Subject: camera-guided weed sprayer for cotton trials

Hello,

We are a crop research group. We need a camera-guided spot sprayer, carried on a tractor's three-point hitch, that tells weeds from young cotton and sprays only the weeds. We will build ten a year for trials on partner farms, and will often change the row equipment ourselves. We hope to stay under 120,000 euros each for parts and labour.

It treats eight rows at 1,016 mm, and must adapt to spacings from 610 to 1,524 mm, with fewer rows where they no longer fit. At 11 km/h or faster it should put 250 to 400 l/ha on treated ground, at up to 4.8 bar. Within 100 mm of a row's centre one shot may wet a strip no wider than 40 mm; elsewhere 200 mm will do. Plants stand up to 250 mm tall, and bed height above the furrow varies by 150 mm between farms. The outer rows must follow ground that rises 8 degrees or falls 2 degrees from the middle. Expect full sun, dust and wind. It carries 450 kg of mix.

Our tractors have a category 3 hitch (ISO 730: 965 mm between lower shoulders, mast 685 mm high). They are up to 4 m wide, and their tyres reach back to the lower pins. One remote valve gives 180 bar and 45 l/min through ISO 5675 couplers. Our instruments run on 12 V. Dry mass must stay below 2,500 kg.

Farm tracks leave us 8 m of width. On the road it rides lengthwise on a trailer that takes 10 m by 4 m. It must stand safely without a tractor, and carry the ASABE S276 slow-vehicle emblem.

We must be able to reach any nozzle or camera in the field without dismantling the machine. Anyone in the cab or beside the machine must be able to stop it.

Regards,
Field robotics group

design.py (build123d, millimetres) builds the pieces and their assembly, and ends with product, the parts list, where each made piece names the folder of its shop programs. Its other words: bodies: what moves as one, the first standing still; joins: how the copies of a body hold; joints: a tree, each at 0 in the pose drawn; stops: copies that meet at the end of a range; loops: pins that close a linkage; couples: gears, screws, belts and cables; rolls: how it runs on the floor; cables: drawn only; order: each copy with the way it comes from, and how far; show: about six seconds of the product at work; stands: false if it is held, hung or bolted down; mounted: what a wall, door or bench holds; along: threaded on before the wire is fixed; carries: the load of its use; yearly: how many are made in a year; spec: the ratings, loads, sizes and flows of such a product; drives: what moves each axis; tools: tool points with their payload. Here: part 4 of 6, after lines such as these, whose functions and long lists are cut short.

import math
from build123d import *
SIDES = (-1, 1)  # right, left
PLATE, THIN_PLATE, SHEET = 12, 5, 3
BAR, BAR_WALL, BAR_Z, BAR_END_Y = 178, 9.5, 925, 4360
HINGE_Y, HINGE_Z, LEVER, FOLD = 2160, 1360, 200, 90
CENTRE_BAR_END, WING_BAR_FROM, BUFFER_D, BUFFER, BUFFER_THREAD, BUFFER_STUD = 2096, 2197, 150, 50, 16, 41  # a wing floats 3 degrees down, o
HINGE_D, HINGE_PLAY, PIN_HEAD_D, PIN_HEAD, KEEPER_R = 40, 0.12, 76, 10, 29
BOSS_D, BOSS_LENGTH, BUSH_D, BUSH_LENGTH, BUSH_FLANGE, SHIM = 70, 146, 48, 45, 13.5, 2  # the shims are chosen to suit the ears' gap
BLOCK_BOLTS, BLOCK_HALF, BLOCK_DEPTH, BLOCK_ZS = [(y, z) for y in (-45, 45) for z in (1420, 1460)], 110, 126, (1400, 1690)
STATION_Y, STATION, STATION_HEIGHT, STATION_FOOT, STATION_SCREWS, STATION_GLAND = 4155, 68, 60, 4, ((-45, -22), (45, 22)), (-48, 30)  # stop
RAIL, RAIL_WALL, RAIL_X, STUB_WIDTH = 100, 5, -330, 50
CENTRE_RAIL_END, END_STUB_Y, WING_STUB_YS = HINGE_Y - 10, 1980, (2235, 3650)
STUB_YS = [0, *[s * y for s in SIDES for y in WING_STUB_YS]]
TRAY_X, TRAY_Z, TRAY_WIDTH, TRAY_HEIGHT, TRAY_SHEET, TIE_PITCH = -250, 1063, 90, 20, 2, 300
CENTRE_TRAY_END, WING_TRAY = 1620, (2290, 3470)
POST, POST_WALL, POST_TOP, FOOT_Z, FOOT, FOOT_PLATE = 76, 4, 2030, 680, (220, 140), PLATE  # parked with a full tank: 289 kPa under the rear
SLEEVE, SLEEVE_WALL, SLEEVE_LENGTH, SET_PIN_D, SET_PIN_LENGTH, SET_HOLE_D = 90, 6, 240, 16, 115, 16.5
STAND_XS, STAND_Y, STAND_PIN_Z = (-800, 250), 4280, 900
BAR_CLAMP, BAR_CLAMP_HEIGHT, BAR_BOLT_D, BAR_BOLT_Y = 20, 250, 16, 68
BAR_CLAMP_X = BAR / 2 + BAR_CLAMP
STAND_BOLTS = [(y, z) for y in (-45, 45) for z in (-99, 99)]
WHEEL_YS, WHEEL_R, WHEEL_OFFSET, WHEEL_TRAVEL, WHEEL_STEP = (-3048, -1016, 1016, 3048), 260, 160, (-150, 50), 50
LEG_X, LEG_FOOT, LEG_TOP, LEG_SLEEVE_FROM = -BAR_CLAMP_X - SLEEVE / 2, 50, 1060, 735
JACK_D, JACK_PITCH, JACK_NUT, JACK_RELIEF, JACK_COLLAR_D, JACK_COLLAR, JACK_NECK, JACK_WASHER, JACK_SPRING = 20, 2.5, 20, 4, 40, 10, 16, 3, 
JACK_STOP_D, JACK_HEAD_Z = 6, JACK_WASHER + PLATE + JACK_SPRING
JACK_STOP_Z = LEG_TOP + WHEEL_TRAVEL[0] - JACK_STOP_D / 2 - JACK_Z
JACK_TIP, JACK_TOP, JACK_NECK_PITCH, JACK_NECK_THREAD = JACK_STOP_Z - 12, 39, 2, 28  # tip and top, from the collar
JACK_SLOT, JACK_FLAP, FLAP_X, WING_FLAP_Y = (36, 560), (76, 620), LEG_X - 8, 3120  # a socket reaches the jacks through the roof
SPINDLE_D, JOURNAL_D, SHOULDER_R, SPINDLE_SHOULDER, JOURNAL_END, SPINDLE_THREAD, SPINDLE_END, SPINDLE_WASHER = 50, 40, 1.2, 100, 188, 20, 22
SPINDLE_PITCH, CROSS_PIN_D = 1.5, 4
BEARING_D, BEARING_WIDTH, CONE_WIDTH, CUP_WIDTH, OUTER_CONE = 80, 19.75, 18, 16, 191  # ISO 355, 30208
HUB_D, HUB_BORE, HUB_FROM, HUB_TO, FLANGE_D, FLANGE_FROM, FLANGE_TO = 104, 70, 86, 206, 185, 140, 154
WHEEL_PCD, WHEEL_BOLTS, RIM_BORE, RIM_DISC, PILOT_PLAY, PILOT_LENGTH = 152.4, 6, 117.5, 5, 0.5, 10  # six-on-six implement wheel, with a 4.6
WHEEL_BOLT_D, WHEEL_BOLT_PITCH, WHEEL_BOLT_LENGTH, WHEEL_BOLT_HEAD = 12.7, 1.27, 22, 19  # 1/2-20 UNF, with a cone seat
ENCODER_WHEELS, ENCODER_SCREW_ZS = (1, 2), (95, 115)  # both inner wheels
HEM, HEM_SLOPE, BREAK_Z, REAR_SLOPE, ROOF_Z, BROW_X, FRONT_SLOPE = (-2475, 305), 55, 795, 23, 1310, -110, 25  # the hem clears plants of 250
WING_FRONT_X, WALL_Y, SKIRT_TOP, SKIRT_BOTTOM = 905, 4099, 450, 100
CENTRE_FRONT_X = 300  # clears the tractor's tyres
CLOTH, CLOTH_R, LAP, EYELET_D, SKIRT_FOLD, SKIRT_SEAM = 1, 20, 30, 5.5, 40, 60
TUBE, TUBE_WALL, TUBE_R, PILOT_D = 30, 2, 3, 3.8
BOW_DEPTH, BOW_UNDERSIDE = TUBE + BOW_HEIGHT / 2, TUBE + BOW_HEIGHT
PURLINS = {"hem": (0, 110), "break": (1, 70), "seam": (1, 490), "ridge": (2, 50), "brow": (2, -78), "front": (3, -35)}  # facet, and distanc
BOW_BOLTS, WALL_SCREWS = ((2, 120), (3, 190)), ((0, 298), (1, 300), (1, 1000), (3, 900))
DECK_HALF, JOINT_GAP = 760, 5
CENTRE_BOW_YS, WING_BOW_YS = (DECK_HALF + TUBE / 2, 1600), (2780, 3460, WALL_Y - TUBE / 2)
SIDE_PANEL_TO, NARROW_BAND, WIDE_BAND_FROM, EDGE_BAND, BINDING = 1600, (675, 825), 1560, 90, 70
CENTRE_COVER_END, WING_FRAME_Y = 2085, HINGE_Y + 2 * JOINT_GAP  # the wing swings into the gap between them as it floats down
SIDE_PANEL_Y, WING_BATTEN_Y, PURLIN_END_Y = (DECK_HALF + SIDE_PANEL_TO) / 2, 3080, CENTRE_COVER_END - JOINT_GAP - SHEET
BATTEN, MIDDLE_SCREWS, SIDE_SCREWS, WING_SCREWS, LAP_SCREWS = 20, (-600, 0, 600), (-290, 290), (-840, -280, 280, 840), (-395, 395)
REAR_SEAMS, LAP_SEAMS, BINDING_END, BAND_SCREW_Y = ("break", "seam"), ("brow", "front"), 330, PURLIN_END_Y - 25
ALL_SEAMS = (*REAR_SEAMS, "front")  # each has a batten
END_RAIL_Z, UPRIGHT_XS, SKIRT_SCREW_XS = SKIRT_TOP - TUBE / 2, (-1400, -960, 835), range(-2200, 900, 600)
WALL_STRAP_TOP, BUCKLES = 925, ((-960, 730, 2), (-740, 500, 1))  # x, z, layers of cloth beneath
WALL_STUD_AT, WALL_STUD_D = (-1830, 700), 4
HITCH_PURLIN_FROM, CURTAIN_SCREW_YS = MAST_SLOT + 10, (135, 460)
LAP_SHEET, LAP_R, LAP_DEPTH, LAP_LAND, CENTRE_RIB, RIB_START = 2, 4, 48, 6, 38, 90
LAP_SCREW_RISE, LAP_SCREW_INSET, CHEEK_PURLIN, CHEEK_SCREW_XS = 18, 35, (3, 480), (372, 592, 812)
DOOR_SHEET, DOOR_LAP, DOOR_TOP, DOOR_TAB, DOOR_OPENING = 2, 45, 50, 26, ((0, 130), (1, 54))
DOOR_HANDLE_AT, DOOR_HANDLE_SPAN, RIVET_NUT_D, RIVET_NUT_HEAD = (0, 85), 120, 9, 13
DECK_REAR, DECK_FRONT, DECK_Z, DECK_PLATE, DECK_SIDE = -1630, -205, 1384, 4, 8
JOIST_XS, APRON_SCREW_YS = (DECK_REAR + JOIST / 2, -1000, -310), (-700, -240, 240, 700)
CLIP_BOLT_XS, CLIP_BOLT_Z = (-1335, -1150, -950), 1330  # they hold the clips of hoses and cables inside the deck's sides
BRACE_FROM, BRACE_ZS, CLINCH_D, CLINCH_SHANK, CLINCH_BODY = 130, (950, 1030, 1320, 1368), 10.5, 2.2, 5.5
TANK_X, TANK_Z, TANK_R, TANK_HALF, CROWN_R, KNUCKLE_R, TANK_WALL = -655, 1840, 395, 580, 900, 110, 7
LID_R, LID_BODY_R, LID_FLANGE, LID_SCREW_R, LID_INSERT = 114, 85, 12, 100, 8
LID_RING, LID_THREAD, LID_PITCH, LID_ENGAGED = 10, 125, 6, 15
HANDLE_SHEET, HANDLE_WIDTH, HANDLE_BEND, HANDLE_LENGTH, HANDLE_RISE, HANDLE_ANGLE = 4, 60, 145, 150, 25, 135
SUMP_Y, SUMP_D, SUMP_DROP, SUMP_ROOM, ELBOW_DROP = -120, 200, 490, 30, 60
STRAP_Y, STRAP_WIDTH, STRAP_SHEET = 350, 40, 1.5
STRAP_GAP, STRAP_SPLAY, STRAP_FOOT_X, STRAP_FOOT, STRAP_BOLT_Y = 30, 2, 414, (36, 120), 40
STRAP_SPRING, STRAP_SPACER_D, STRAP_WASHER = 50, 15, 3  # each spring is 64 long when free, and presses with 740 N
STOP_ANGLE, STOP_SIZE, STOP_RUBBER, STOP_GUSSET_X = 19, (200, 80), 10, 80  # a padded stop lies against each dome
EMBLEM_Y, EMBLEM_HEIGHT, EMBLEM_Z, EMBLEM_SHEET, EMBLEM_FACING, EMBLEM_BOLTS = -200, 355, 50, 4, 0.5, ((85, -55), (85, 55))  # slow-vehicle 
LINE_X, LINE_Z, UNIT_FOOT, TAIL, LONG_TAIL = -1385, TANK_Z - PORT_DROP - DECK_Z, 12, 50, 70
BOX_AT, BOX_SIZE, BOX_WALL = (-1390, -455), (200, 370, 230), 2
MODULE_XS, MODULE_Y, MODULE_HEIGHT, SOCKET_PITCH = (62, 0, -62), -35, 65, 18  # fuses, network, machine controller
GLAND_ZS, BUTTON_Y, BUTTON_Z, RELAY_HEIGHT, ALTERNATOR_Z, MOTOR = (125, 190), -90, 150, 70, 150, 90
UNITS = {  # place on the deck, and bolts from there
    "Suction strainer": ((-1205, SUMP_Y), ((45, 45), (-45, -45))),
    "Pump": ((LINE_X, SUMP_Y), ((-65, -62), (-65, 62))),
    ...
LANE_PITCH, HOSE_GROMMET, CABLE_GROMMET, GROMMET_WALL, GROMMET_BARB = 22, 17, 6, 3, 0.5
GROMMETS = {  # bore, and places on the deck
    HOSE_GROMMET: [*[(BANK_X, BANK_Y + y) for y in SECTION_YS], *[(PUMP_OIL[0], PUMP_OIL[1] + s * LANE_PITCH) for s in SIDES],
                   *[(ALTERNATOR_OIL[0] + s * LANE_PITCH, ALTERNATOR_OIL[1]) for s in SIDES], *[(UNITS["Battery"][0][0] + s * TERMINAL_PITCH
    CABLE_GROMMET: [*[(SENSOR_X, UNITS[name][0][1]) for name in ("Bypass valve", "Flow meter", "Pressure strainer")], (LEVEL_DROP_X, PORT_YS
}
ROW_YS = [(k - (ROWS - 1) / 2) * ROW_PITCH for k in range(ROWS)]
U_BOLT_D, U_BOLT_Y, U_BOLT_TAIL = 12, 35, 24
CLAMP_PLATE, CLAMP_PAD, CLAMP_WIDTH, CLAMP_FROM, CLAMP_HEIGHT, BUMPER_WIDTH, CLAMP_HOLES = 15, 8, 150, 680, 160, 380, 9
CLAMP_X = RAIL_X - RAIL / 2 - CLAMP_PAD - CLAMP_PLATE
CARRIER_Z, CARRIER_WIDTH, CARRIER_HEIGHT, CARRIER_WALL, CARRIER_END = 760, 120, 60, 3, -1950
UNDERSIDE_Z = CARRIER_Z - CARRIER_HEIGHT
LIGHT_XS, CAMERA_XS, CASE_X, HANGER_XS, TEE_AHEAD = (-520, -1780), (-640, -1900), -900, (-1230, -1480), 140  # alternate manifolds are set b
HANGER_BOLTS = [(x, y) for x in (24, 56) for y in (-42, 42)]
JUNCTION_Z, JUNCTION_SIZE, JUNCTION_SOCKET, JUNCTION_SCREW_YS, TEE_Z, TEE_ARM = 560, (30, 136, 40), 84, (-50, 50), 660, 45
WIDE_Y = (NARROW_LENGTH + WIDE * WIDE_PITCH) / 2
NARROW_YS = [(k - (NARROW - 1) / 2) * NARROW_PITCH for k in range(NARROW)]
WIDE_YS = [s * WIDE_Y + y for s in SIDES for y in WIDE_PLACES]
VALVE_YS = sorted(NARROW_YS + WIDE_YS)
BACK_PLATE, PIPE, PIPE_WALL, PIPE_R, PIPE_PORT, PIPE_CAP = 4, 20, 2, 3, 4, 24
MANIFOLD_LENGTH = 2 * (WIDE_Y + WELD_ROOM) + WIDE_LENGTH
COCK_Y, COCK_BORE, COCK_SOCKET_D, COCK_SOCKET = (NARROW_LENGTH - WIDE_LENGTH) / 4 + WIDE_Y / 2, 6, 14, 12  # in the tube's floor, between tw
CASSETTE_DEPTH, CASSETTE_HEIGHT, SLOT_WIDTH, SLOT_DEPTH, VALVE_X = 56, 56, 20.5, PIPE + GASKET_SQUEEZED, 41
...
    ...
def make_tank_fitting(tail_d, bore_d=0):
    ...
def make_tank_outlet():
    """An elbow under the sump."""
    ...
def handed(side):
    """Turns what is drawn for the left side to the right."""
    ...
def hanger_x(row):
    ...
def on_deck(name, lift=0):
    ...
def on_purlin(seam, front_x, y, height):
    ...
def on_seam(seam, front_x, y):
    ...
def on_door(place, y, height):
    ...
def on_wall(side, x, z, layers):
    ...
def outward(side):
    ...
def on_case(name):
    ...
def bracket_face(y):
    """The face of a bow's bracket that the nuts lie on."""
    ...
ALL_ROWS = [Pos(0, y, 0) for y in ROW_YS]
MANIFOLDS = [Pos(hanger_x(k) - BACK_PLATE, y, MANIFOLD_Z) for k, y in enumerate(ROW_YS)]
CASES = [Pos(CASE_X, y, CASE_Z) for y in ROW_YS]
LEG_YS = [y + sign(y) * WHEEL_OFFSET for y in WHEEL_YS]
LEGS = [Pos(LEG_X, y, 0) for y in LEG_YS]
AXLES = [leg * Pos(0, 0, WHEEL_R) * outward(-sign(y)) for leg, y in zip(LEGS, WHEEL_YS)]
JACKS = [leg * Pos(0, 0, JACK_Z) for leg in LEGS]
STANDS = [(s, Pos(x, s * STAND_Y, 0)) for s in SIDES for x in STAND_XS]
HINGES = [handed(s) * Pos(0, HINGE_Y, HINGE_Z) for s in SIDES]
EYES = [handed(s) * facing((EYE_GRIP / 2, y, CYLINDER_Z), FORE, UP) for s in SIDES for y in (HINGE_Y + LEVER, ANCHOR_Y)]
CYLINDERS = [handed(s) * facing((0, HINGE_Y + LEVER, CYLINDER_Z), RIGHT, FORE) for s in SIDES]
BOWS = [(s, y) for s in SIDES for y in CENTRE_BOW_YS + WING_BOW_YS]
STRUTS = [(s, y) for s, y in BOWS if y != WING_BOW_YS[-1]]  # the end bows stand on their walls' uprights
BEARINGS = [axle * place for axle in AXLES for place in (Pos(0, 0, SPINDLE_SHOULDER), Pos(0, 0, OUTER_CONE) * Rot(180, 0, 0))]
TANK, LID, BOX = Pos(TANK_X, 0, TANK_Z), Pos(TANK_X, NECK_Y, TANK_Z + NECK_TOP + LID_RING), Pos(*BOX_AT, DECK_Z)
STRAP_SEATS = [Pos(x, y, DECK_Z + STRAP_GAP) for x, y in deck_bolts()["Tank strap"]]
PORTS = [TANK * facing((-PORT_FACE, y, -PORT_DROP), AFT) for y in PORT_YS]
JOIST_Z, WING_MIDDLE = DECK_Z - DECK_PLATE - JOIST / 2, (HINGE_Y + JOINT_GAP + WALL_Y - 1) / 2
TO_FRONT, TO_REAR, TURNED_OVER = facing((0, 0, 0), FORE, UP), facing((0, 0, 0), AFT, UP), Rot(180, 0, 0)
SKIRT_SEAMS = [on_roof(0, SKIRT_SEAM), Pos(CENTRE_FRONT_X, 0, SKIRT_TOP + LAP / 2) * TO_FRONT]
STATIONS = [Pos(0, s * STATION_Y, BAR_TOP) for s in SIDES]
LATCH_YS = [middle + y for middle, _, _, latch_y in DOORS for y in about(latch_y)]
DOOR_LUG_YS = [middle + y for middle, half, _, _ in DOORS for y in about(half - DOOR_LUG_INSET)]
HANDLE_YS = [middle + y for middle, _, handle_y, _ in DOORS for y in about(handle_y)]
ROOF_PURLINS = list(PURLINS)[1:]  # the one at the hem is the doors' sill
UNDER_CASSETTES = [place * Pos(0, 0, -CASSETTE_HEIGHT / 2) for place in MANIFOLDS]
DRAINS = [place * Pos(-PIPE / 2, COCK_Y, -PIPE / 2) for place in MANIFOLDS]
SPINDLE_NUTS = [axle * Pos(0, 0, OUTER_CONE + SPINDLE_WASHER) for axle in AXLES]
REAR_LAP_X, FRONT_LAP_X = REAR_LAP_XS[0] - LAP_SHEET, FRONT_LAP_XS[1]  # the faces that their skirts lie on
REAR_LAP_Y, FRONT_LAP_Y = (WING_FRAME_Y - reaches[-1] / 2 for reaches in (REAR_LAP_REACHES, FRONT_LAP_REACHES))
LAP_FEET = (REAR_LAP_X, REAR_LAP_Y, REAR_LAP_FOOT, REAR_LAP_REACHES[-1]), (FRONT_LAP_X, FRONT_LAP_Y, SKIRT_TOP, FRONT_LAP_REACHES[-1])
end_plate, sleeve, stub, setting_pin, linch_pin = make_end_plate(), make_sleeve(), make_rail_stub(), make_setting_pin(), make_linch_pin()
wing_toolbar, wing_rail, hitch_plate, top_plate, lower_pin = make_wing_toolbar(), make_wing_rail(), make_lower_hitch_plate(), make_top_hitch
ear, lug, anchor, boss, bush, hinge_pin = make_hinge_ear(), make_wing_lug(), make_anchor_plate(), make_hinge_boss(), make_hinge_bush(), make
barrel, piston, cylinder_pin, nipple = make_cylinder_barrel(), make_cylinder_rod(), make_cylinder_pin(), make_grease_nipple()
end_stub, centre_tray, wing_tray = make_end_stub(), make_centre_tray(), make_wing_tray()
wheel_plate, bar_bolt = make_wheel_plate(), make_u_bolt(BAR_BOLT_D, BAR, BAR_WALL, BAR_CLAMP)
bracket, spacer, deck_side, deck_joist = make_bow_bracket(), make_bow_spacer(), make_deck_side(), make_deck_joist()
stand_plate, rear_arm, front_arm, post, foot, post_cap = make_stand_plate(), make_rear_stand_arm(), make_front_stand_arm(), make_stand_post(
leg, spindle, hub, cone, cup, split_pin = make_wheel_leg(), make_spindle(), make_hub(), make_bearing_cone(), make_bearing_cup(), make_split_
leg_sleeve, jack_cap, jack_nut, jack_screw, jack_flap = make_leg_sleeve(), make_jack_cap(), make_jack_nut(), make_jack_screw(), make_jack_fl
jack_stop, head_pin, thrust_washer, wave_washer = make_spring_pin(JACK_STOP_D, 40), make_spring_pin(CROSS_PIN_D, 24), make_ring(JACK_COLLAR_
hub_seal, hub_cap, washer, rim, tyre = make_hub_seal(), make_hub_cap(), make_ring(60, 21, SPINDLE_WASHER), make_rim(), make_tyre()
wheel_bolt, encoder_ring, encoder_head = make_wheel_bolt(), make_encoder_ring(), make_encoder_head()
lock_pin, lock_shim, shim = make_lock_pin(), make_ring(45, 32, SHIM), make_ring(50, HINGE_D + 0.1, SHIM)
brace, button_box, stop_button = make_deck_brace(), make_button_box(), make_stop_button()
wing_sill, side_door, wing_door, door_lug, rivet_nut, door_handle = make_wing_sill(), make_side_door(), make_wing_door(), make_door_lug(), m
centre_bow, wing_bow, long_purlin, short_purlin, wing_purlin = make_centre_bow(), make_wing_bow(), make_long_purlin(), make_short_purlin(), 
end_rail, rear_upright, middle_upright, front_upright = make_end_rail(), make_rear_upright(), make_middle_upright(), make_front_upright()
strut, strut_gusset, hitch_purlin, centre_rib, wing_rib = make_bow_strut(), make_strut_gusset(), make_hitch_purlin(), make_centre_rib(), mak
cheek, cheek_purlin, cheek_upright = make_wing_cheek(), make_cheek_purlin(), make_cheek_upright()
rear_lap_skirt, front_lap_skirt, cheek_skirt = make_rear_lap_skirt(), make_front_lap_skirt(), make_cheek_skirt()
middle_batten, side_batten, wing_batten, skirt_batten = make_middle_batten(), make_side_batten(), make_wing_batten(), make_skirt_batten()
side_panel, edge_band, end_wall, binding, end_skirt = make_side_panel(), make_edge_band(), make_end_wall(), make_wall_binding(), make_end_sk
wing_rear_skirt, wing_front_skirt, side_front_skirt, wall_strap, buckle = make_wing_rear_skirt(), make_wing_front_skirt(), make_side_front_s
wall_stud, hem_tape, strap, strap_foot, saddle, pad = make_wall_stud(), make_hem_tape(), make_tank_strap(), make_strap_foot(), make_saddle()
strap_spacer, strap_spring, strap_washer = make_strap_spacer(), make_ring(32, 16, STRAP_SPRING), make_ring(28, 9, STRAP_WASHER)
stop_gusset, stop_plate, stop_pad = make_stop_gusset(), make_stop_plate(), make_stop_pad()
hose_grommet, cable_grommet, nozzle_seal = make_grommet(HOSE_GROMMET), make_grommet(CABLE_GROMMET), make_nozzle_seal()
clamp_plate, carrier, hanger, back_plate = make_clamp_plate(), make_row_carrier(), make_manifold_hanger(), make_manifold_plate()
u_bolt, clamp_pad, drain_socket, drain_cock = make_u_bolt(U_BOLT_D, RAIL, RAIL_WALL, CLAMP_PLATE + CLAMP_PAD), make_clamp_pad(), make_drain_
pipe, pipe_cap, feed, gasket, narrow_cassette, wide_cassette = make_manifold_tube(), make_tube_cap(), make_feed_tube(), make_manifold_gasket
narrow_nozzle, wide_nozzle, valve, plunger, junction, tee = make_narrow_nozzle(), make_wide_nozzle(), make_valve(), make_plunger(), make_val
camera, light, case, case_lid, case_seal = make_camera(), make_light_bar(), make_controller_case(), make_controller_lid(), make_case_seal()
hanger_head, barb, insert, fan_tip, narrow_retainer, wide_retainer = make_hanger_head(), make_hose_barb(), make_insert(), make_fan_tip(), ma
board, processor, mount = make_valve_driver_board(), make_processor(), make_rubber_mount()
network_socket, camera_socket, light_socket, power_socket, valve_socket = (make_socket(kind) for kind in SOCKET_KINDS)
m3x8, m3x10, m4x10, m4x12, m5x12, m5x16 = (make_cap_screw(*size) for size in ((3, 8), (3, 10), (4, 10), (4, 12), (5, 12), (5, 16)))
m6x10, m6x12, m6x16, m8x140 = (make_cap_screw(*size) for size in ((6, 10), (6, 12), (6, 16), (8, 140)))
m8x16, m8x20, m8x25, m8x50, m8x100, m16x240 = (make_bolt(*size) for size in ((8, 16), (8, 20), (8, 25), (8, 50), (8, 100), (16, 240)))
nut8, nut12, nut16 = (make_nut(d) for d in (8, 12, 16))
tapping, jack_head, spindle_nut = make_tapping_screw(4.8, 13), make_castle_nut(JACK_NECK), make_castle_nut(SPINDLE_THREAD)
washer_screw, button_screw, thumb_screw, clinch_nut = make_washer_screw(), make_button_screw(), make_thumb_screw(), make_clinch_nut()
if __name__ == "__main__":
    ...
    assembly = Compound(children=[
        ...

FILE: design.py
        *[Pos(x * (BOSS_LENGTH / 2 + BUSH_FLANGE), s * HINGE_Y, HINGE_Z) * facing((0, 0, 0), (x, 0, 0)) * shim for s in SIDES for x in SIDES],  # Hinge shim
        *[hinge * Pos(BAR / 2 + PLATE, 0, 0) * TO_FRONT * hinge_pin for hinge in HINGES],  # Hinge pin
        *[hinge * Pos(BAR / 2 + PLATE + PIN_HEAD, 0, KEEPER_R) * TO_FRONT * m8x20 for hinge in HINGES],  # Keeper bolt
        *[place * barrel for place in CYLINDERS],  # Cylinder barrel
        *[place * piston for place in CYLINDERS],  # Cylinder rod
        *[place * cylinder_pin for place in EYES],  # Cylinder pin
        *[place * Pos(KEEPER_R, 0, PIN_HEAD) * m8x20 for place in EYES],  # Pin bolt
        Location((-BAR / 2, 0, 0)) * make_hydraulic_block(),  # Hydraulic block-1
        *[Pos(-BAR / 2 - BLOCK_DEPTH, y, z) * TO_REAR * m8x140 for y, z in BLOCK_BOLTS],  # Block bolt
        Location((RAIL_X, 0, BAR_Z)) * make_centre_rail(),  # Centre rail-1
        *[Pos(RAIL_X, s * (WING_STUB_YS[0] + WING_STUB_YS[-1]) / 2, BAR_Z) * wing_rail for s in SIDES],  # Wing rail
        *[Pos(-BAR / 2, y, BAR_Z) * stub for y in STUB_YS],  # Rail stub
        *[Pos(-BAR / 2 - PLATE, y, BAR_Z) * end_stub for y in about(END_STUB_Y)],  # End stub
        *[Pos(TRAY_X, y, TRAY_Z) * centre_tray for y in about(CENTRE_TRAY_END / 2)],  # Centre tray
        *[Pos(TRAY_X, y, TRAY_Z) * wing_tray for y in about(sum(WING_TRAY) / 2)],  # Wing tray
        *[Pos(0, s * (y - (TUBE + THIN_PLATE) / 2), 0) * bracket for s in SIDES for y in CENTRE_BOW_YS[1:] + WING_BOW_YS],  # Bow bracket
        *[Pos(0, s * (DECK_HALF - DECK_SIDE / 2), 0) * deck_side for s in SIDES],  # Deck side
        Location((JOIST_XS[0], 0, JOIST_Z)) * make_rear_joist(),  # Rear joist-1
        *[Pos(x, 0, JOIST_Z) * deck_joist for x in JOIST_XS[1:]],  # Deck joist
        *[Pos(0, y, 0) * brace for y in about((DECK_HALF - DECK_SIDE + BRACE_FROM) / 2)],  # Deck brace
        *[Pos(x, s * DECK_HALF, CLIP_BOLT_Z) * outward(s) * m8x16 for s in SIDES for x in CLIP_BOLT_XS],  # Clip bolt
        Location((0, 0, DECK_Z - DECK_PLATE)) * make_deck_plate(),  # Deck plate-1
        *[Pos(x, y, DECK_Z) * hose_grommet for x, y in GROMMETS[HOSE_GROMMET]],  # Hose grommet
        *[Pos(x, y, DECK_Z) * cable_grommet for x, y in GROMMETS[CABLE_GROMMET]],  # Cable grommet

        *[Pos(BAR_CLAMP / 2 - BAR_CLAMP_X, y, BAR_Z) * wheel_plate for y in LEG_YS],  # Wheel plate
        *[Pos(0, y + v, BAR_Z) * bar_bolt for y in LEG_YS for v in about(BAR_BOLT_Y)],  # Toolbar U-bolt
        *[Pos(-BAR_CLAMP_X, y + v, BAR_Z + z) * TO_REAR * nut16 for y in LEG_YS for v, z in bar_bolt_places()],  # Toolbar nut
        *[place * Pos(0, 0, LEG_SLEEVE_FROM) * leg_sleeve for place in LEGS],  # Leg sleeve
        *[jack * Pos(0, 0, JACK_WASHER) * jack_cap for jack in JACKS],  # Jack cap
        *[place * Pos(0, 0, WHEEL_R) * handed(y) * leg for place, y in zip(LEGS, WHEEL_YS)],  # Wheel leg
        *[place * Pos(0, 0, LEG_TOP) * jack_nut for place in LEGS],  # Jack nut
        *[jack * jack_screw for jack in JACKS],  # Jack screw
        *[jack * Pos(0, 0, JACK_STOP_Z) * jack_stop for jack in JACKS],  # Jack stop
        *[jack * thrust_washer for jack in JACKS],  # Thrust washer
        *[jack * Pos(0, 0, JACK_WASHER + PLATE) * wave_washer for jack in JACKS],  # Wave washer
        *[jack * Pos(0, 0, JACK_HEAD_Z) * jack_head for jack in JACKS],  # Jack head
        *[jack * Pos(0, 0, JACK_HEAD_Z + castle_pin_z(JACK_NECK)) * head_pin for jack in JACKS],  # Head pin
        *[axle * spindle for axle in AXLES],  # Spindle
        *[axle * hub for axle in AXLES],  # Hub
        *[place * cone for place in BEARINGS],  # Bearing cone
        *[place * cup for place in BEARINGS],  # Bearing cup
        *[axle * Pos(0, 0, HUB_FROM + 1) * hub_seal for axle in AXLES],  # Hub seal
        *[axle * Pos(0, 0, OUTER_CONE) * washer for axle in AXLES],  # Spindle washer
        *[place * spindle_nut for place in SPINDLE_NUTS],  # Spindle nut
        *[place * Pos(0, 0, castle_pin_z(SPINDLE_THREAD)) * split_pin for place in SPINDLE_NUTS],  # Split pin
        *[axle * Pos(0, 0, HUB_TO) * hub_cap for axle in AXLES],  # Hub cap
        *[axle * Pos(0, 0, FLANGE_TO) * rim for axle in AXLES],  # Rim
        *[axle * Pos(0, 0, WHEEL_OFFSET) * tyre for axle in AXLES],  # Tyre
        *[axle * Pos(x, y, FLANGE_TO + RIM_DISC) * wheel_bolt for axle in AXLES for x, y in wheel_bolt_places()],  # Wheel bolt
        *[AXLES[k] * Pos(0, 0, HUB_FROM + 1) * encoder_ring for k in ENCODER_WHEELS],  # Encoder ring
        *[AXLES[k] * Pos(0, 0, POST / 2) * encoder_head for k in ENCODER_WHEELS],  # Encoder head
        *[AXLES[k] * Pos(x, 0, POST / 2 + 8) * m4x12 for k in ENCODER_WHEELS for x in ENCODER_SCREW_ZS],  # Encoder screw

        *[Pos(x, s * STAND_Y, BAR_Z) * stand_plate for s in SIDES for x in about(BAR_CLAMP_X - BAR_CLAMP / 2)],  # Stand plate
        *[Pos(-BAR_CLAMP_X, s * STAND_Y, BAR_Z) * handed(-1) * rear_arm for s in SIDES],  # Rear stand arm
        *[Pos(BAR_CLAMP_X, s * STAND_Y, BAR_Z) * front_arm for s in SIDES],  # Front stand arm
        *[place * Pos(0, 0, STAND_PIN_Z) * sleeve for _, place in STANDS],  # Sleeve
        *[place * Pos(0, 0, FOOT_Z + FOOT_PLATE) * post for _, place in STANDS],  # Stand post
        *[place * Pos(0, 0, FOOT_Z) * foot for _, place in STANDS],  # Stand foot
        *[place * Pos(0, 0, POST_TOP - SHEET) * post_cap for _, place in STANDS],  # Post cap
        *[place * Pos(0, s * SLEEVE / 2, STAND_PIN_Z) * outward(s) * setting_pin for s, place in STANDS],  # Setting pin
        *[Pos(-BAR_CLAMP_X, s * STAND_Y + y, BAR_Z + z) * TO_REAR * m16x240 for s in SIDES for y, z in STAND_BOLTS],  # Stand bolt
        *[Pos(BAR_CLAMP_X, s * STAND_Y + y, BAR_Z + z) * TO_FRONT * nut16 for s in SIDES for y, z in STAND_BOLTS],  # Stand nut

        *[Pos(0, s * y, 0) * centre_bow for s in SIDES for y in CENTRE_BOW_YS],  # Centre bow
        *[Pos(0, s * y, 0) * wing_bow for s in SIDES for y in WING_BOW_YS],  # Wing bow
        *[Pos(x, s * y, z) * outward(s) * spacer for s, y in BOWS for x, z in bow_bolt_places()],  # Bow spacer
        *[Pos(x, s * (y + TUBE / 2 + 2 * CLOTH * (y == WING_BOW_YS[-1])), z) * outward(s) * m8x50 for s, y in BOWS for x, z in bow_bolt_places()],  # Bow bolt
        *[Pos(x, s * bracket_face(y), z) * outward(-s) * nut8 for s, y in BOWS for x, z in bow_bolt_places()],  # Bow nut
        *[Pos(0, s * y, 0) * on_strut() * strut for s, y in STRUTS],  # Bow strut
        *[Pos(0, s * (y + v), 0) * strut_gusset for s, y in STRUTS for v in about((TUBE + SHEET) / 2)],  # Strut gusset
        *[Pos(0, s * y, 0) * on_strut() * outward(s) * spacer for s, y in STRUTS],  # Bow spacer
        *[Pos(0, s * (y + TUBE / 2), 0) * on_strut() * outward(s) * m8x50 for s, y in STRUTS],  # Strut bolt
        *[Pos(0, s * bracket_face(y), 0) * on_strut() * outward(-s) * nut8 for s, y in STRUTS],  # Strut nut
        *[on_purlin(seam, CENTRE_FRONT_X, 0, -TUBE / 2) * long_purlin for seam in REAR_SEAMS],  # Long purlin
        on_purlin("hem", CENTRE_FRONT_X, 0, -TUBE / 2) * make_long_sill(),  # Long sill-1
        *[on_purlin("ridge", CENTRE_FRONT_X, s * SIDE_PANEL_Y, -TUBE / 2) * handed(s) * short_purlin for s in SIDES],  # Short purlin
        *[on_purlin(seam, CENTRE_FRONT_X, s * SIDE_PANEL_Y, -TUBE / 2) * handed(s) * hitch_purlin for s in SIDES for seam in LAP_SEAMS],  # Hitch purlin
        *[Pos(0, y, 0) * centre_rib for y in about(PURLIN_END_Y + SHEET / 2)],  # Centre rib
        *[on_purlin(seam, WING_FRONT_X, s * WING_BATTEN_Y, -TUBE / 2) * handed(s) * wing_purlin for s in SIDES for seam in ROOF_PURLINS],  # Wing purlin
        *[on_purlin("hem", WING_FRONT_X, s * WING_BATTEN_Y, -TUBE / 2) * handed(s) * wing_sill for s in SIDES],  # Wing sill
        *[Pos(0, s * WING_BOW_YS[-1], END_RAIL_Z) * end_rail for s in SIDES],  # End rail
        *[Pos(UPRIGHT_XS[0], s * WING_BOW_YS[-1], SKIRT_TOP) * rear_upright for s in SIDES],  # Rear upright
        *[Pos(UPRIGHT_XS[1], s * WING_BOW_YS[-1], SKIRT_TOP) * middle_upright for s in SIDES],  # Middle upright
        *[Pos(UPRIGHT_XS[2], s * WING_BOW_YS[-1], SKIRT_TOP) * front_upright for s in SIDES],  # Front upright
        *[on_roof(*CHEEK_PURLIN) * Pos(0, s * WING_BATTEN_Y, -TUBE / 2) * handed(s) * cheek_purlin for s in SIDES],  # Cheek purlin
        *[Pos(cheek_upright_x(), y, SKIRT_TOP) * cheek_upright for y in about(WING_FRAME_Y + TUBE / 2)],  # Cheek upright
        *[Pos(0, y, 0) * cheek for y in about(WING_FRAME_Y - LAP_SHEET / 2)],  # Wing cheek
        *[Pos(0, y, 0) * wing_rib for y in about(WING_FRAME_Y - SHEET / 2)],  # Wing rib
        Location() * make_right_rear_lap(),  # Right rear lap-1
        Location() * make_left_rear_lap(),  # Left rear lap-1
        Location() * make_right_front_lap(),  # Right front lap-1
        Location() * make_left_front_lap(),  # Left front lap-1
        *[Pos(REAR_LAP_X, y, 0) * rear_lap_skirt for y in about(REAR_LAP_Y)],  # Rear lap skirt
        *[Pos(FRONT_LAP_X, y, 0) * front_lap_skirt for y in about(FRONT_LAP_Y)],  # Front lap skirt
        *[Pos(CHEEK_SCREW_XS[1], s * (WING_FRAME_Y - LAP_SHEET), 0) * Rot(0, 0, s * 90) * cheek_skirt for s in SIDES],  # Cheek skirt
        *[Pos(x - CLOTH, s * y + v, z + LAP_SCREW_RISE) * TO_REAR * washer_screw for s in SIDES for x, y, z, reach in LAP_FEET for v in lap_screw_ys(reach)],  # Lap skirt screw
        *[Pos(x, s * (WING_FRAME_Y - LAP_SHEET - CLOTH), SKIRT_TOP + LAP_SCREW_RISE) * outward(-s) * washer_screw for s in SIDES for x in CHEEK_SCREW_XS],  # Cheek screw
        Location() * make_middle_panel(),  # Middle panel-1
        *[Pos(0, s * SIDE_PANEL_Y, 0) * side_panel for s in SIDES],  # Side panel
        Location() * make_right_wing_panel(),  # Right wing panel-1
        Location() * make_left_wing_panel(),  # Left wing panel-1
        Location() * make_right_wide_band(),  # Right wide band-1
        Location() * make_left_wide_band(),  # Left wide band-1
        Location() * make_right_narrow_band(),  # Right narrow band-1
        Location() * make_left_narrow_band(),  # Left narrow band-1
        *[Pos(0, s * (WALL_Y + 2 * CLOTH - EDGE_BAND / 2), 0) * edge_band for s in SIDES],  # Edge band
        Location() * make_hitch_curtain(),  # Hitch curtain-1
        Location() * make_centre_rear_skirt(),  # Centre rear skirt-1
        *[Pos(0, s * WING_MIDDLE, 0) * wing_rear_skirt for s in SIDES],  # Wing rear skirt
        *[Pos(WING_FRONT_X, s * WING_MIDDLE, SKIRT_BOTTOM) * wing_front_skirt for s in SIDES],  # Wing front skirt
        *[Pos(FLAP_X, s * y, ROOF_Z + CLOTH) * jack_flap for s in SIDES for y in (SIDE_PANEL_Y, WING_FLAP_Y)],  # Jack flap
        *[Pos(CENTRE_FRONT_X, s * (CENTRE_COVER_END + DECK_HALF) / 2, SKIRT_BOTTOM) * side_front_skirt for s in SIDES],  # Side front skirt
        *[Pos(0, y, 0) * seam * hem_tape for y in about((CENTRE_COVER_END + SIDE_PANEL_TO) / 2) for seam in SKIRT_SEAMS],  # Hem tape
        Location((CENTRE_FRONT_X + CLOTH, 0, SKIRT_BOTTOM)) * make_hitch_skirt(),  # Hitch skirt-1
        *[on_wall(s, 0, 0, 0.5) * end_wall for s in SIDES],  # End wall
        *[on_wall(s, 0, 0, 1.5) * binding for s in SIDES],  # Wall binding
        *[on_wall(s, 0, 0, 1.5) * end_skirt for s in SIDES],  # End skirt
        *[on_wall(s, x, SKIRT_TOP + 2, 1.5) * wall_strap for s in SIDES for x in UPRIGHT_XS[:2]],  # Wall strap
        *[on_wall(s, x, z, layers + 5) * buckle for s in SIDES for x, z, layers in BUCKLES],  # Buckle
        *[on_wall(s, *WALL_STUD_AT, 1) * outward(s) * wall_stud for s in SIDES],  # Wall stud
        Location((DECK_REAR, 0, 0)) * make_deck_apron(),  # Deck apron-1
        *[on_purlin(seam, CENTRE_FRONT_X, 0, CLOTH) * middle_batten for seam in REAR_SEAMS],  # Middle batten
        *[on_purlin(seam, CENTRE_FRONT_X, s * SIDE_PANEL_Y, CLOTH) * side_batten for s in SIDES for seam in ALL_SEAMS],  # Side batten
        *[on_purlin(seam, WING_FRONT_X, s * WING_BATTEN_Y, CLOTH) * wing_batten for s in SIDES for seam in ALL_SEAMS],  # Wing batten
        *[on_wall(s, (SKIRT_SCREW_XS[0] + SKIRT_SCREW_XS[-1]) / 2, END_RAIL_Z, 2) * outward(s) * skirt_batten for s in SIDES],  # Skirt batten
        Location((DECK_REAR - CLOTH, 0, JOIST_Z)) * TO_REAR * make_apron_batten(),  # Apron batten-1
        *[on_seam(seam, CENTRE_FRONT_X, y) * tapping for seam in REAR_SEAMS for y in MIDDLE_SCREWS],  # Middle screw
        *[on_seam(seam, CENTRE_FRONT_X, s * SIDE_PANEL_Y + y) * tapping for s in SIDES for seam in ALL_SEAMS for y in SIDE_SCREWS],  # Side screw
        *[on_seam(seam, WING_FRONT_X, s * WING_BATTEN_Y + y) * tapping for s in SIDES for seam in ALL_SEAMS for y in WING_SCREWS],  # Wing screw
        *[on_purlin(seam, CENTRE_FRONT_X, s * SIDE_PANEL_Y + y, 2 * CLOTH) * washer_screw for s in SIDES for seam in LAP_SEAMS for y in LAP_SCREWS],  # Lap screw
        *[on_purlin(seam, CENTRE_FRONT_X, s * y, 2 * CLOTH) * washer_screw for seam in LAP_SEAMS for s in SIDES for y in CURTAIN_SCREW_YS],  # Curtain screw
        *[on_purlin(seam, CENTRE_FRONT_X, y, 2 * CLOTH) * washer_screw for seam in PURLINS for y in about(BAND_SCREW_Y)],  # Band screw
        *[on_wall(s, x, z, 1 + (x < BINDING_END)) * outward(s) * washer_screw for s in SIDES for x, z in [roof_point(*place, BOW_DEPTH) for place in WALL_SCREWS]],  # Wall screw
        *[on_wall(s, x, END_RAIL_Z, 2 + SHEET) * outward(s) * tapping for s in SIDES for x in SKIRT_SCREW_XS],  # Skirt screw
        *[Pos(DECK_REAR - CLOTH - SHEET, y, JOIST_Z) * TO_REAR * m4x12 for y in APRON_SCREW_YS],  # Apron screw
        Location() * make_middle_door(),  # Middle door-1
        *[Pos(0, s * SIDE_PANEL_Y, 0) * side_door for s in SIDES],  # Side door
        *[Pos(0, s * WING_BATTEN_Y, 0) * wing_door for s in SIDES],  # Wing door
        *[on_door(PURLINS["break"], y, -TUBE / 2) * Pos(-TUBE / 2, 0, 0) * door_lug for y in DOOR_LUG_YS],  # Door lug
        *[on_door(PURLINS["hem"], y, 0) * rivet_nut for y in LATCH_YS],  # Rivet nut
        *[on_door(PURLINS["hem"], y, CLOTH + DOOR_SHEET) * thumb_screw for y in LATCH_YS],  # Thumb screw
        *[on_door(DOOR_HANDLE_AT, y, CLOTH + DOOR_SHEET) * door_handle for y in HANDLE_YS],  # Door handle
        *[on_door(DOOR_HANDLE_AT, y + v, CLOTH) * TURNED_OVER * button_screw for y in HANDLE_YS for v in about(DOOR_HANDLE_SPAN / 2)],  # Handle screw

        Location((TANK_X, 0, DECK_Z)) * make_cradle(),  # Cradle-1
        *[TANK * Pos(0, y, 0) * saddle for y in about(STRAP_Y)],  # Saddle
        *[TANK * Pos(0, y, 0) * pad for y in about(STRAP_Y)],  # Saddle pad
        *[TANK * handed(s) * Pos(x, 0, 0) * stop_gusset for s in SIDES for x in about(STOP_GUSSET_X)],  # Stop gusset
        *[TANK * handed(s) * on_dome(STOP_RUBBER) * stop_plate for s in SIDES],  # Stop plate
        *[TANK * handed(s) * on_dome(0) * stop_pad for s in SIDES],  # Stop pad

        TANK * make_tank(),  # Tank-1
        *[TANK * Pos(0, y, 0) * strap for y in about(STRAP_Y)],  # Tank strap
        *[Pos(TANK_X + x, y, DECK_Z + STRAP_GAP) * strap_foot for y in about(STRAP_Y) for x in about(STRAP_FOOT_X)],  # Strap foot
        *[seat * Pos(0, 0, -STRAP_GAP) * strap_spacer for seat in STRAP_SEATS],  # Strap spacer
        *[seat * strap_spring for seat in STRAP_SEATS],  # Strap spring
        *[seat * Pos(0, 0, STRAP_SPRING) * strap_washer for seat in STRAP_SEATS],  # Strap washer
        *[seat * Pos(0, 0, STRAP_SPRING + STRAP_WASHER) * m8x100 for seat in STRAP_SEATS],  # Strap bolt
        LID * Pos(0, 0, -LID_RING) * make_lid_ring(),  # Lid ring-1
        LID * make_tank_lid(),  # Tank lid-1
        LID * Pos(0, 0, LID_FLANGE) * Rot(0, 0, HANDLE_ANGLE) * make_lid_handle(),  # Lid handle-1
        *[LID * Pos(x, y, LID_FLANGE + HANDLE_SHEET) * m4x10 for x, y in lid_screw_places()],  # Lid screw
        TANK * facing((0, SUMP_Y, -SUMP_DROP), DOWN, AFT) * make_tank_outlet(),  # Tank outlet-1
        PORTS[0] * make_tank_fitting(20),  # Level switch-1
        PORTS[1] * make_tank_fitting(19, 14),  # Tank return-1
        Location((DECK_REAR, EMBLEM_Y, DECK_Z)) * make_warning_triangle(),  # Warning triangle-1
        Location((DECK_REAR - EMBLEM_FACING, EMBLEM_Y, DECK_Z)) * make_emblem_facing(),  # Emblem facing-1
        on_deck("Suction strainer") * make_suction_strainer(),  # Suction strainer-1
        on_deck("Pump") * make_pump(),  # Pump-1
        on_deck("Pump", LINE_Z) * TO_FRONT * make_impeller(),  # Impeller-1
        on_deck("Accumulator") * make_accumulator(),  # Accumulator-1
        on_deck("Bypass valve") * make_bypass_valve(),  # Bypass valve-1
        on_deck("Flow meter") * make_flow_meter(),  # Flow meter-1
        on_deck("Pressure strainer") * make_pressure_strainer(),  # Pressure strainer-1
        on_deck("Section valves") * make_section_valves(),  # Section valves-1
        on_deck("Fill coupler") * make_fill_coupler(),  # Fill coupler-1
        on_deck("Alternator") * make_alternator(),  # Alternator-1
        on_deck("Battery") * make_battery(),  # Battery-1
        BOX * make_power_box(),  # Power box-1
        on_deck("Fuse module", BOX_WALL) * make_box_module("Fuse module"),  # Fuse module-1
        on_deck("Network switch", BOX_WALL) * make_box_module("Network switch"),  # Network switch-1
        on_deck("Machine controller", BOX_WALL) * make_box_module("Machine controller"),  # Machine controller-1
        on_deck("Stop relay", BOX_WALL) * make_stop_relay(),  # Stop relay-1
        BOX * Pos(-BOX_SIZE[0] / 2, BUTTON_Y, BUTTON_Z) * TO_REAR * stop_button,  # Stop button-1
        *[place * Pos(0, 0, STATION_HEIGHT) * stop_button for place in STATIONS],  # Stop button
        *[place * button_box for place in STATIONS],  # Button box
        *[place * Pos(x, y, STATION_FOOT) * m5x12 for place in STATIONS for x, y in STATION_SCREWS],  # Button box screw
        BOX * Pos(0, 0, BOX_SIZE[2]) * make_power_box_lid(),  # Power box lid-1
        *[BOX * Pos(x, y, BOX_SIZE[2] + SHEET) * m5x12 for x, y in box_corners()],  # Box screw
        BOX * Pos(MODULE_XS[2], MODULE_Y, BOX_SIZE[2] + SHEET) * make_satellite_receiver(),  # Satellite receiver-1
        *[Pos(x, y, DECK_Z + UNIT_FOOT) * m8x25 for name in UNITS for x, y in deck_bolts()[name]],  # Deck bolt
        *[Pos(x, y, DECK_Z + SHEET) * m8x20 for x, y in deck_bolts()["Cradle"]],  # Cradle bolt
        *[Pos(x, y, DECK_Z + EMBLEM_SHEET) * m8x20 for x, y in deck_bolts()["Warning triangle"]],  # Triangle bolt
        *[Pos(x, y, DECK_Z - DECK_PLATE) * TURNED_OVER * clinch_nut for places in deck_bolts().values() for x, y in places],  # Deck nut

        *[row * Pos(CLAMP_X, 0, BAR_Z) * clamp_plate for row in ALL_ROWS],  # Clamp plate
        *[row * Pos(CLAMP_X + CLAMP_PLATE, 0, BAR_Z) * clamp_pad for row in ALL_ROWS],  # Clamp pad
        *[row * Pos(0, 0, CARRIER_Z) * carrier for row in ALL_ROWS],  # Row carrier
        *[row * Pos(RAIL_X, y, BAR_Z) * u_bolt for row in ALL_ROWS for y in about(U_BOLT_Y)],  # U-bolt
        *[row * Pos(CLAMP_X, y, BAR_Z + z) * TO_REAR * nut12 for row in ALL_ROWS for y, z in u_bolt_places()],  # Clamp nut
        *[place * Pos(BACK_PLATE, 0, 0) * hanger for place in MANIFOLDS],  # Manifold hanger
        *[Pos(hanger_x(k), y, UNDERSIDE_Z) * hanger_head for k, y in enumerate(ROW_YS)],  # Hanger head
        *[Pos(hanger_x(k) + u, y + v, UNDERSIDE_Z + CARRIER_WALL) * m8x16 for k, y in enumerate(ROW_YS) for u, v in HANGER_BOLTS],  # Hanger bolt
        *[place * back_plate for place in MANIFOLDS],  # Manifold plate
        *[place * Pos(-PIPE / 2, 0, 0) * pipe for place in MANIFOLDS],  # Manifold tube
        *[place * Pos(-PIPE / 2, s * (MANIFOLD_LENGTH + SHEET) / 2, 0) * pipe_cap for place in MANIFOLDS for s in SIDES],  # Tube cap
        *[place * Pos(-PIPE / 2, s * FEED_Y, 0) * Rot(90 - 90 * s, 0, 0) * feed for place in MANIFOLDS for s in SIDES],  # Feed tube
        *[place * Pos(FEED_AHEAD - PIPE / 2, y, 0) * TO_FRONT * barb for place in MANIFOLDS for y in about(FEED_Y + FEED_OUT)],  # Hose barb
        *[place * drain_socket for place in DRAINS],  # Drain socket
        *[place * Pos(0, 0, -COCK_SOCKET) * drain_cock for place in DRAINS],  # Drain cock
        *[place * Pos(-SLOT_DEPTH, 0, 0) * gasket for place in MANIFOLDS],  # Manifold gasket
        *[place * narrow_cassette for place in MANIFOLDS],  # Narrow cassette
        *[place * Pos(0, y, 0) * wide_cassette for place in MANIFOLDS for y in about(WIDE_Y)],  # Wide cassette
        *[place * Pos(0, y, z) * TO_FRONT * insert for place in MANIFOLDS for y, z in CASSETTE_SCREWS + outer_screws()],  # Cassette insert
        *[place * Pos(BACK_PLATE, y, z) * TO_FRONT * m5x12 for place in MANIFOLDS for y, z in outer_screws()],  # Cassette screw
        *[place * Pos(BACK_PLATE + SHEET, y, z) * TO_FRONT * m5x16 for place in MANIFOLDS for y, z in CASSETTE_SCREWS],  # Manifold screw
        *[place * Pos(-VALVE_X, y, 0) * narrow_nozzle for place in UNDER_CASSETTES for y in NARROW_YS],  # Narrow nozzle
        *[place * Pos(-VALVE_X, y, 0) * wide_nozzle for place in UNDER_CASSETTES for y in WIDE_YS],  # Wide nozzle
        *[place * Pos(-VALVE_X, y, 0) * fan_tip for place in UNDER_CASSETTES for y in WIDE_YS],  # Fan tip
        *[place * Pos(-VALVE_X, y, NOZZLE_HEAD + GLAND_DEPTH / 2) * nozzle_seal for place in UNDER_CASSETTES for y in VALVE_YS],  # Nozzle seal
        *[place * narrow_retainer for place in UNDER_CASSETTES],  # Narrow retainer
        *[place * Pos(0, y, 0) * wide_retainer for place in UNDER_CASSETTES for y in about(WIDE_Y)],  # Wide retainer
        *[place * Pos(-RETAINER_X, y, 0) * TURNED_OVER * insert for place in UNDER_CASSETTES for y in retainer_screw_ys()],  # Retainer insert
        *[place * Pos(-RETAINER_X, y, -RETAINER) * TURNED_OVER * m5x12 for place in UNDER_CASSETTES for y in retainer_screw_ys()],  # Retainer screw
        *[place * Pos(-VALVE_X, y, CASSETTE_HEIGHT / 2) * valve for place in MANIFOLDS for y in VALVE_YS],  # Valve
        *[place * Pos(-VALVE_X, y, CASSETTE_HEIGHT / 2) * plunger for place in MANIFOLDS for y in VALVE_YS],  # Plunger
        *[Pos(hanger_x(k), y, JUNCTION_Z) * junction for k, y in enumerate(ROW_YS)],  # Valve junction
        *[Pos(hanger_x(k) + SHEET, y + v, JUNCTION_Z) * TO_FRONT * m5x12 for k, y in enumerate(ROW_YS) for v in JUNCTION_SCREW_YS],  # Junction screw
        *[Pos(hanger_x(k) + TEE_AHEAD, y, UNDERSIDE_Z) * tee for k, y in enumerate(ROW_YS)],  # Hose tee
        *[row * Pos(x, 0, UNDERSIDE_Z) * camera for row in ALL_ROWS for x in CAMERA_XS],  # Camera
        *[row * Pos(x, 0, UNDERSIDE_Z) * light for row in ALL_ROWS for x in LIGHT_XS],  # Light bar
        *[row * Pos(x, y, UNDERSIDE_Z + CARRIER_WALL) * m5x12 for k, row in enumerate(ALL_ROWS) for x, y in carrier_screws([hanger_x(k)])],  # Carrier screw
        *[place * case for place in CASES],  # Controller case
        *[place * Pos(0, 0, GROOVE_DEPTH - SEAL_CORD) * case_seal for place in CASES],  # Case seal
        *[place * Pos(0, 0, -LID_SHEET) * case_lid for place in CASES],  # Controller lid
        *[place * Pos(x, y, -LID_SHEET) * TURNED_OVER * m6x16 for place in CASES for x, y in CASE_SCREWS],  # Case screw
        *[place * Pos(x, y, -LID_SHEET - MOUNT_HEIGHT) * mount for place in CASES for x, y in MOUNTS],  # Rubber mount
        *[place * Pos(x, y, 0) * m6x12 for place in CASES for x, y in MOUNTS],  # Ear screw
        *[place * Pos(x, y, CARRIER_Z - CARRIER_WALL - CASE_Z) * TURNED_OVER * m6x10 for place in CASES for x, y in MOUNTS],  # Mount screw
        *[place * on_case("network") * network_socket for place in CASES],  # Network socket
        *[place * on_case(name) * camera_socket for place in CASES for name in ("front camera", "rear camera")],  # Camera socket
        *[place * on_case(name) * light_socket for place in CASES for name in ("front light", "rear light")],  # Light socket
        *[place * on_case("power") * power_socket for place in CASES],  # Power socket
        *[place * on_case("valves") * valve_socket for place in CASES],  # Valve socket
        *[place * Pos(BOARD_X, 0, POCKET_DEPTH) * TURNED_OVER * board for place in CASES],  # Valve driver board
        *[place * Pos(BOARD_X + x, y, POCKET_DEPTH - BOARD_THICKNESS) * TURNED_OVER * m3x8 for place in CASES for x, y in BOARD_SCREWS],  # Board screw
        *[place * Pos(PROCESSOR_X, 0, POCKET_DEPTH) * TURNED_OVER * processor for place in CASES],  # Processor
        *[place * Pos(PROCESSOR_X + x, y, POCKET_DEPTH - PROCESSOR_FOOT) * TURNED_OVER * m3x10 for place in CASES for x, y in PROCESSOR_SCREWS],  # Processor screw
    ])


# Pieces

def thread(male, d, pitch, start, end):
    return {"male": male, "d": d, "pitch": pitch, "from": list(start), "to": list(end)}


def made(material, finish, *names, **more):
    return {name: {"folder": name.lower().replace(" ", "_"), "material": material, "finish": finish, **more} for name in names}


def bought(what, finish, material, grams, *threads):
    return {"bought": what, "finish": finish, "material": material, "grams": grams, **({"threads": list(threads)} if threads else {})}


def u_bolt_threads(d, pitch, tube, plate):
    tip = -tube / 2 - plate - U_BOLT_TAIL
    return [thread(True, d, pitch, (tip + 45, 0, z), (tip, 0, z)) for z in about((tube + d) / 2)]


def socket(what, kind, grams):
    d = SOCKET_KINDS[kind][0]
    return bought(f"panel socket {what}, IP67, M{d} x 1.5 thread", "nickel", "brass", grams, thread(True, d, 1.5, (0, 0, 0), (0, 0, -CASE_RIM)))


def standard(what, *names, finish="zinc steel"):
    return {name: {"bought": what, "finish": finish} for name in names}


BLUE, WHITE_CLOTH, BLUE_CLOTH, DARK_CLOTH = "#232f7d paint", "#f4f0f0 fabric", "#4c58a8 fabric", "#1f2150 fabric"
CYLINDER = "double-acting hydraulic cylinder 90/45 x 450, 200 bar, with screwed rod eye and lock nut, double counterbalance valve, 12 V float valve and stroke sensor"
VALVE = "solenoid cartridge valve 12 V 6 W, spring closed, with screen and FKM seals"
BEARING, WHEEL, ENCODER = "tapered roller bearing 30208", "implement wheel 20.5 x 8-10, six-bolt", "magnetic ring encoder, 1024 pulses, 12 V"
PUMP = "centrifugal spray pump with hydraulic gear motor, 100 l/min at 5 bar"
TANK_LID = "vented screw lid 125 with gasket, and its spin-weld ring"

PIECES = {
    **made("structural steel S355", BLUE, "Centre toolbar", "Wing toolbar", "End plate", "Mast", "Cylinder beam", "Anchor plate", "Lower hitch plate", "Top hitch plate",
           "Hinge ear", "Wing lug", "Hinge boss", "Centre rail", "Wing rail", "Rail stub", "End stub", "Bow bracket", "Deck side", "Rear joist", "Deck joist", "Deck plate",
           "Wheel plate", "Sleeve", "Wheel leg", "Leg sleeve", "Spindle", "Hub", "Stand plate", "Rear stand arm", "Front stand arm", "Stand post", "Stand foot", "Post cap", "Clamp plate",
           "Clamp pad", "Hinge yoke", "Ear web", "Lug web", "Jack cap"),
    **made("structural steel S355", BLUE, "Jack nut", threads=[thread(False, JACK_D, JACK_PITCH, (0, 0, 0), (0, 0, JACK_NUT))]),
    **made("steel C45", "zinc steel", "Jack screw", threads=[thread(True, JACK_D, JACK_PITCH, (0, 0, -JACK_COLLAR - JACK_RELIEF), (0, 0, JACK_TIP)),
                                                             thread(True, JACK_NECK, JACK_NECK_PITCH, (0, 0, JACK_TOP), (0, 0, JACK_TOP - JACK_NECK_THREAD))]),
    **made("mild steel S235", BLUE, "Row carrier", "Centre tray", "Wing tray", "Deck brace"),
    **made("mild steel S235", "#2a2024 paint", "Tank strap", "Strap foot"),
    **made("mild steel S235", "zinc steel", "Cradle", "Saddle", "Saddle pad", "Stop gusset", "Stop plate", "Strap spacer"),
    **made("rubber EPDM", "black rubber", "Stop pad"),
    **made("alloy steel 42CrMo4", "zinc steel", "Lower hitch pin", "Top hitch pin", "Hinge pin", "Cylinder pin", "Lock pin"),
    **made("phosphor bronze", "bronze", "Hinge bush"),
    **made("aluminium 6061-T6", "aluminium", "Centre bow", "Wing bow", "Bow spacer", "Long purlin", "Short purlin", "Wing purlin", "End rail", "Rear upright", "Middle upright",
           "Front upright", "Long sill", "Wing sill", "Door lug", "Bow strut", "Strut gusset", "Hitch purlin", "Cheek purlin", "Cheek upright", "Centre rib"),
    **made("aluminium 5052-H32", "#f4f0f0 paint", "Middle door", "Side door", "Wing door", "Wing cheek"),
    **made("aluminium 5052-H32", BLUE, "Wing rib", "Right rear lap", "Left rear lap", "Right front lap", "Left front lap"),
    **made("aluminium 6063-T6", "aluminium", "Middle batten", "Side batten", "Wing batten"),
    **made("aluminium 6063-T6", BLUE, "Skirt batten", "Apron batten"),
    **made("fabric", WHITE_CLOTH, "Middle panel", "Side panel", "Right wing panel", "Left wing panel", "Hitch curtain", "End wall", "Jack flap"),
    **made("fabric", BLUE_CLOTH, "Right wide band", "Left wide band", "Right narrow band", "Left narrow band", "Edge band", "Wall binding"),
    **made("fabric", DARK_CLOTH, "Centre rear skirt", "Wing rear skirt", "Wing front skirt", "Side front skirt", "Hitch skirt", "End skirt", "Deck apron", "Hem tape",
           "Rear lap skirt", "Front lap skirt", "Cheek skirt"),
    **made("fabric", "#8a8488 fabric", "Wall strap"),
    **made("HDPE", "#f0c43c plastic", "Tank"),
    **made("structural steel S355", "#f0b83c paint", "Lid handle"),
    **made("structural steel S355", "#ff3c30 paint", "Warning triangle"),
    **made("aluminium 5052-H32", "aluminium", "Controller lid"),
    **made("aluminium 6061-T6", "aluminium", "Controller case"),
    **made("stainless steel 304", "stainless steel", "Manifold hanger", "Hanger head", "Manifold plate", "Manifold tube", "Tube cap", "Feed tube", "Narrow retainer", "Wide retainer"),
    **made("stainless steel 303", "stainless steel", "Narrow nozzle", "Wide nozzle"),
    **made("acetal (POM)", "black plastic", "Narrow cassette", "Wide cassette"),
    **made("rubber FKM", "black rubber", "Manifold gasket"),
    **made("FR4", "green plastic", "Valve driver board"),
    "Cylinder barrel": bought(CYLINDER, "#161c48 paint", "steel", 27000),
    "Cylinder rod": bought(CYLINDER, "chrome", "steel", 12000),
    "Hydraulic block": bought("hydraulic valve block 12 V, four sections and a normally open dump valve, lowering ports relieved at 100 bar, with ISO 5675 couplers and cab socket",
                              "black paint", "aluminium", 19000),
    "Linch pin": bought("linch pin 11 x 45 with spring clip", "zinc steel", "steel", 55),
    "Wing buffer": bought("rubber buffer 150 x 50, 70 Shore A, on a steel plate with an M16 stud", "black rubber", "rubber NR", 1500,  # drawn as one with its plate
                          thread(True, BUFFER_THREAD, 2, (0, 0, 0), (0, 0, -BUFFER_STUD))),
    "Thrust washer": bought("thrust washer 16.5 x 40 x 3, oil-filled bronze", "bronze", "sintered bronze", 22),
    "Jack stop": bought("spring pin ISO 8752 6 x 40", "steel", "spring steel", 6),
    "Head pin": bought("spring pin ISO 8752 4 x 24", "steel", "spring steel", 2),
    "Jack head": bought("castle nut DIN 935 M16", "zinc steel", "steel", 39, thread(False, JACK_NECK, JACK_NECK_PITCH, (0, 0, 0), (0, 0, CASTLES[JACK_NECK][0]))),
    "Spindle nut": bought("castle nut DIN 935 M20 x 1.5", "zinc steel", "steel", 75, thread(False, SPINDLE_THREAD, SPINDLE_PITCH, (0, 0, 0), (0, 0, CASTLES[SPINDLE_THREAD][0]))),
    "Split pin": bought("split pin ISO 1234 4 x 36", "zinc steel", "steel", 4),
    "Strap spring": bought("die spring ISO 10243 32 x 64, light load, 53 N/mm, free length 64", "green paint", "spring steel", 110),
    "Strap washer": bought("washer DIN 440 9 x 28 x 3", "zinc steel", "steel", 13),
    "Hinge shim": bought("shim rings DIN 988 40 x 50, a pack of 1.5 to 3 mm", "steel", "steel", 11),
    "Lock shim": bought("shim rings DIN 988 32 x 45, a pack of 0.5 to 3.5 mm", "steel", "steel", 12),
    "Deck nut": bought("self-clinching nut M8, for a 10.5 hole", "zinc steel", "steel", 4, thread(False, 8, 1.25, (0, 0, -CLINCH_SHANK), (0, 0, CLINCH_BODY))),
    "Wheel bolt": bought("cone-seat wheel bolt 1/2-20 UNF", "zinc steel", "steel", 47, thread(True, WHEEL_BOLT_D, WHEEL_BOLT_PITCH, (0, 0, -4), (0, 0, -WHEEL_BOLT_LENGTH))),
    "Spindle washer": bought("large washer ISO 7093, 21 x 60 x 4", "zinc steel", "steel", 78),
    **dict.fromkeys(("Lap screw", "Band screw", "Wall screw", "Curtain screw", "Lap skirt screw", "Cheek screw"),
                    bought("tapping screw 4.8 x 14 with captive 16 mm washer", "stainless steel", "stainless steel", 5, thread(True, 4.8, -1.6, (0, 0, 0), (0, 0, -14)))),
    "Rivet nut": bought("knurled blind rivet nut M6", "stainless steel", "stainless steel", 4, thread(False, 6, 1, (0, 0, CLOTH), (0, 0, -11))),
    "Thumb screw": bought("wing screw DIN 316 M6 x 16", "stainless steel", "stainless steel", 14, thread(True, 6, 1, (0, 0, 0), (0, 0, -16))),
    "Door handle": bought("bridge handle 120, with M5 inserts", "black plastic", "PA6-GF30", 65, *[thread(False, 5, 0.8, (0, y, 0), (0, y, 12)) for y in about(DOOR_HANDLE_SPAN / 2)]),
    "Setting pin": bought("ball-lock pin 16 x 100", "stainless steel", "stainless steel", 235),
    "Grease nipple": bought("grease nipple DIN 71412 M6", "zinc steel", "steel", 4, thread(True, 6, 1, (0, 0, 0), (0, 0, -6))),
    "U-bolt": bought("square U-bolt M12 for 100 mm tube", "zinc steel", "steel", 355, *u_bolt_threads(U_BOLT_D, 1.75, RAIL, CLAMP_PLATE + CLAMP_PAD)),
    "Toolbar U-bolt": bought("square U-bolt M16 for 178 mm tube", "zinc steel", "steel", 1000, *u_bolt_threads(BAR_BOLT_D, 2, BAR, BAR_CLAMP)),
    "Hose grommet": bought("push-in grommet 17 for a 23 hole in 4 mm sheet", "black rubber", "rubber EPDM", 3),
    "Cable grommet": bought("push-in grommet 6 for a 12 hole in 4 mm sheet", "black rubber", "rubber EPDM", 1),
    "Bearing cone": bought(BEARING, "steel", "bearing steel", 280),
    "Bearing cup": bought(BEARING, "steel", "bearing steel", 140),
    "Hub seal": bought("shaft seal 50 x 80 x 10 NBR", "black rubber", "rubber NBR", 40),
    "Hub cap": bought("pressed dust cap 80", "zinc steel", "steel", 125),
    "Rim": bought(WHEEL, "white paint", "steel", 5200),
    "Tyre": bought(WHEEL, "black rubber", "rubber", 7000),
    "Encoder ring": bought(ENCODER, "black plastic", "steel", 130),
    "Encoder head": bought(ENCODER, "black plastic", "plastic", 70),
    "Buckle": bought("side-release buckle 40 on a glue-on patch", "black plastic", "acetal", 25),
    "Wall stud": bought("press stud 15 for cloth, with rivet", "nickel", "brass", 2),
    "Lid ring": bought(TANK_LID, "black plastic", "HDPE", 220, thread(False, LID_THREAD, LID_PITCH, (0, 0, LID_RING), (0, 0, -TANK_WALL))),
    "Tank lid": bought(TANK_LID, "black plastic", "PP", 450, thread(True, LID_THREAD, LID_PITCH, (0, 0, 0), (0, 0, -LID_ENGAGED)),
                       *[thread(False, 4, 0.7, (x, y, LID_FLANGE), (x, y, LID_FLANGE - LID_INSERT)) for x, y in lid_screw_places()]),
    "Tank outlet": bought("spin-weld elbow with hose tail 32", "black plastic", "HDPE", 100),
    "Tank return": bought("spin-weld hose tail 19", "black plastic", "HDPE", 35),
    "Level switch": bought("level switch 12 V, screwed into a spin-weld boss", "black plastic", "HDPE", 50),
    "Emblem facing": bought("self-adhesive facing for the ASABE S276 emblem, fluorescent with reflective border", "#ff5a28 plastic", "plastic", 60),
    "Suction strainer": bought("suction strainer 32, 50 mesh, on a tee with shut-off valve", "black plastic", "PP", 1300),
    "Pump": bought(PUMP, "#201a20 paint", "cast iron", 12000),
    "Impeller": bought(PUMP, "stainless steel", "stainless steel", 900),
    "Accumulator": bought("diaphragm accumulator 4 l, 10 bar", "#b0a8ac paint", "stainless steel", 5000),
    "Bypass valve": bought("electric bypass regulating valve 12 V 6 W", "#e8c030 plastic", "PP", 1400),
    "Flow meter": bought("flow meter 5 to 100 l/min, 12 V", "#e8c030 plastic", "PP", 600),
    "Pressure strainer": bought("line strainer 100 mesh with pressure sensor 10 bar, 12 V", "black plastic", "PP", 800),
    "Section valves": bought("bank of eight flanged ball valves 1/2, with flush valve", "black plastic", "PP", 4500),
    "Fill coupler": bought("cam-lock fill and drain coupler 2 in, with ball valve and flush port", "brass", "brass", 2800),
    "Alternator": bought("alternator 14 V 160 A with hydraulic gear motor", "#1c1418 paint", "aluminium", 14000),
    "Battery": bought("AGM battery 12 V 80 Ah in its tray, with covered poles, isolator and 200 A terminal fuse", "black plastic", "plastic", 24000),
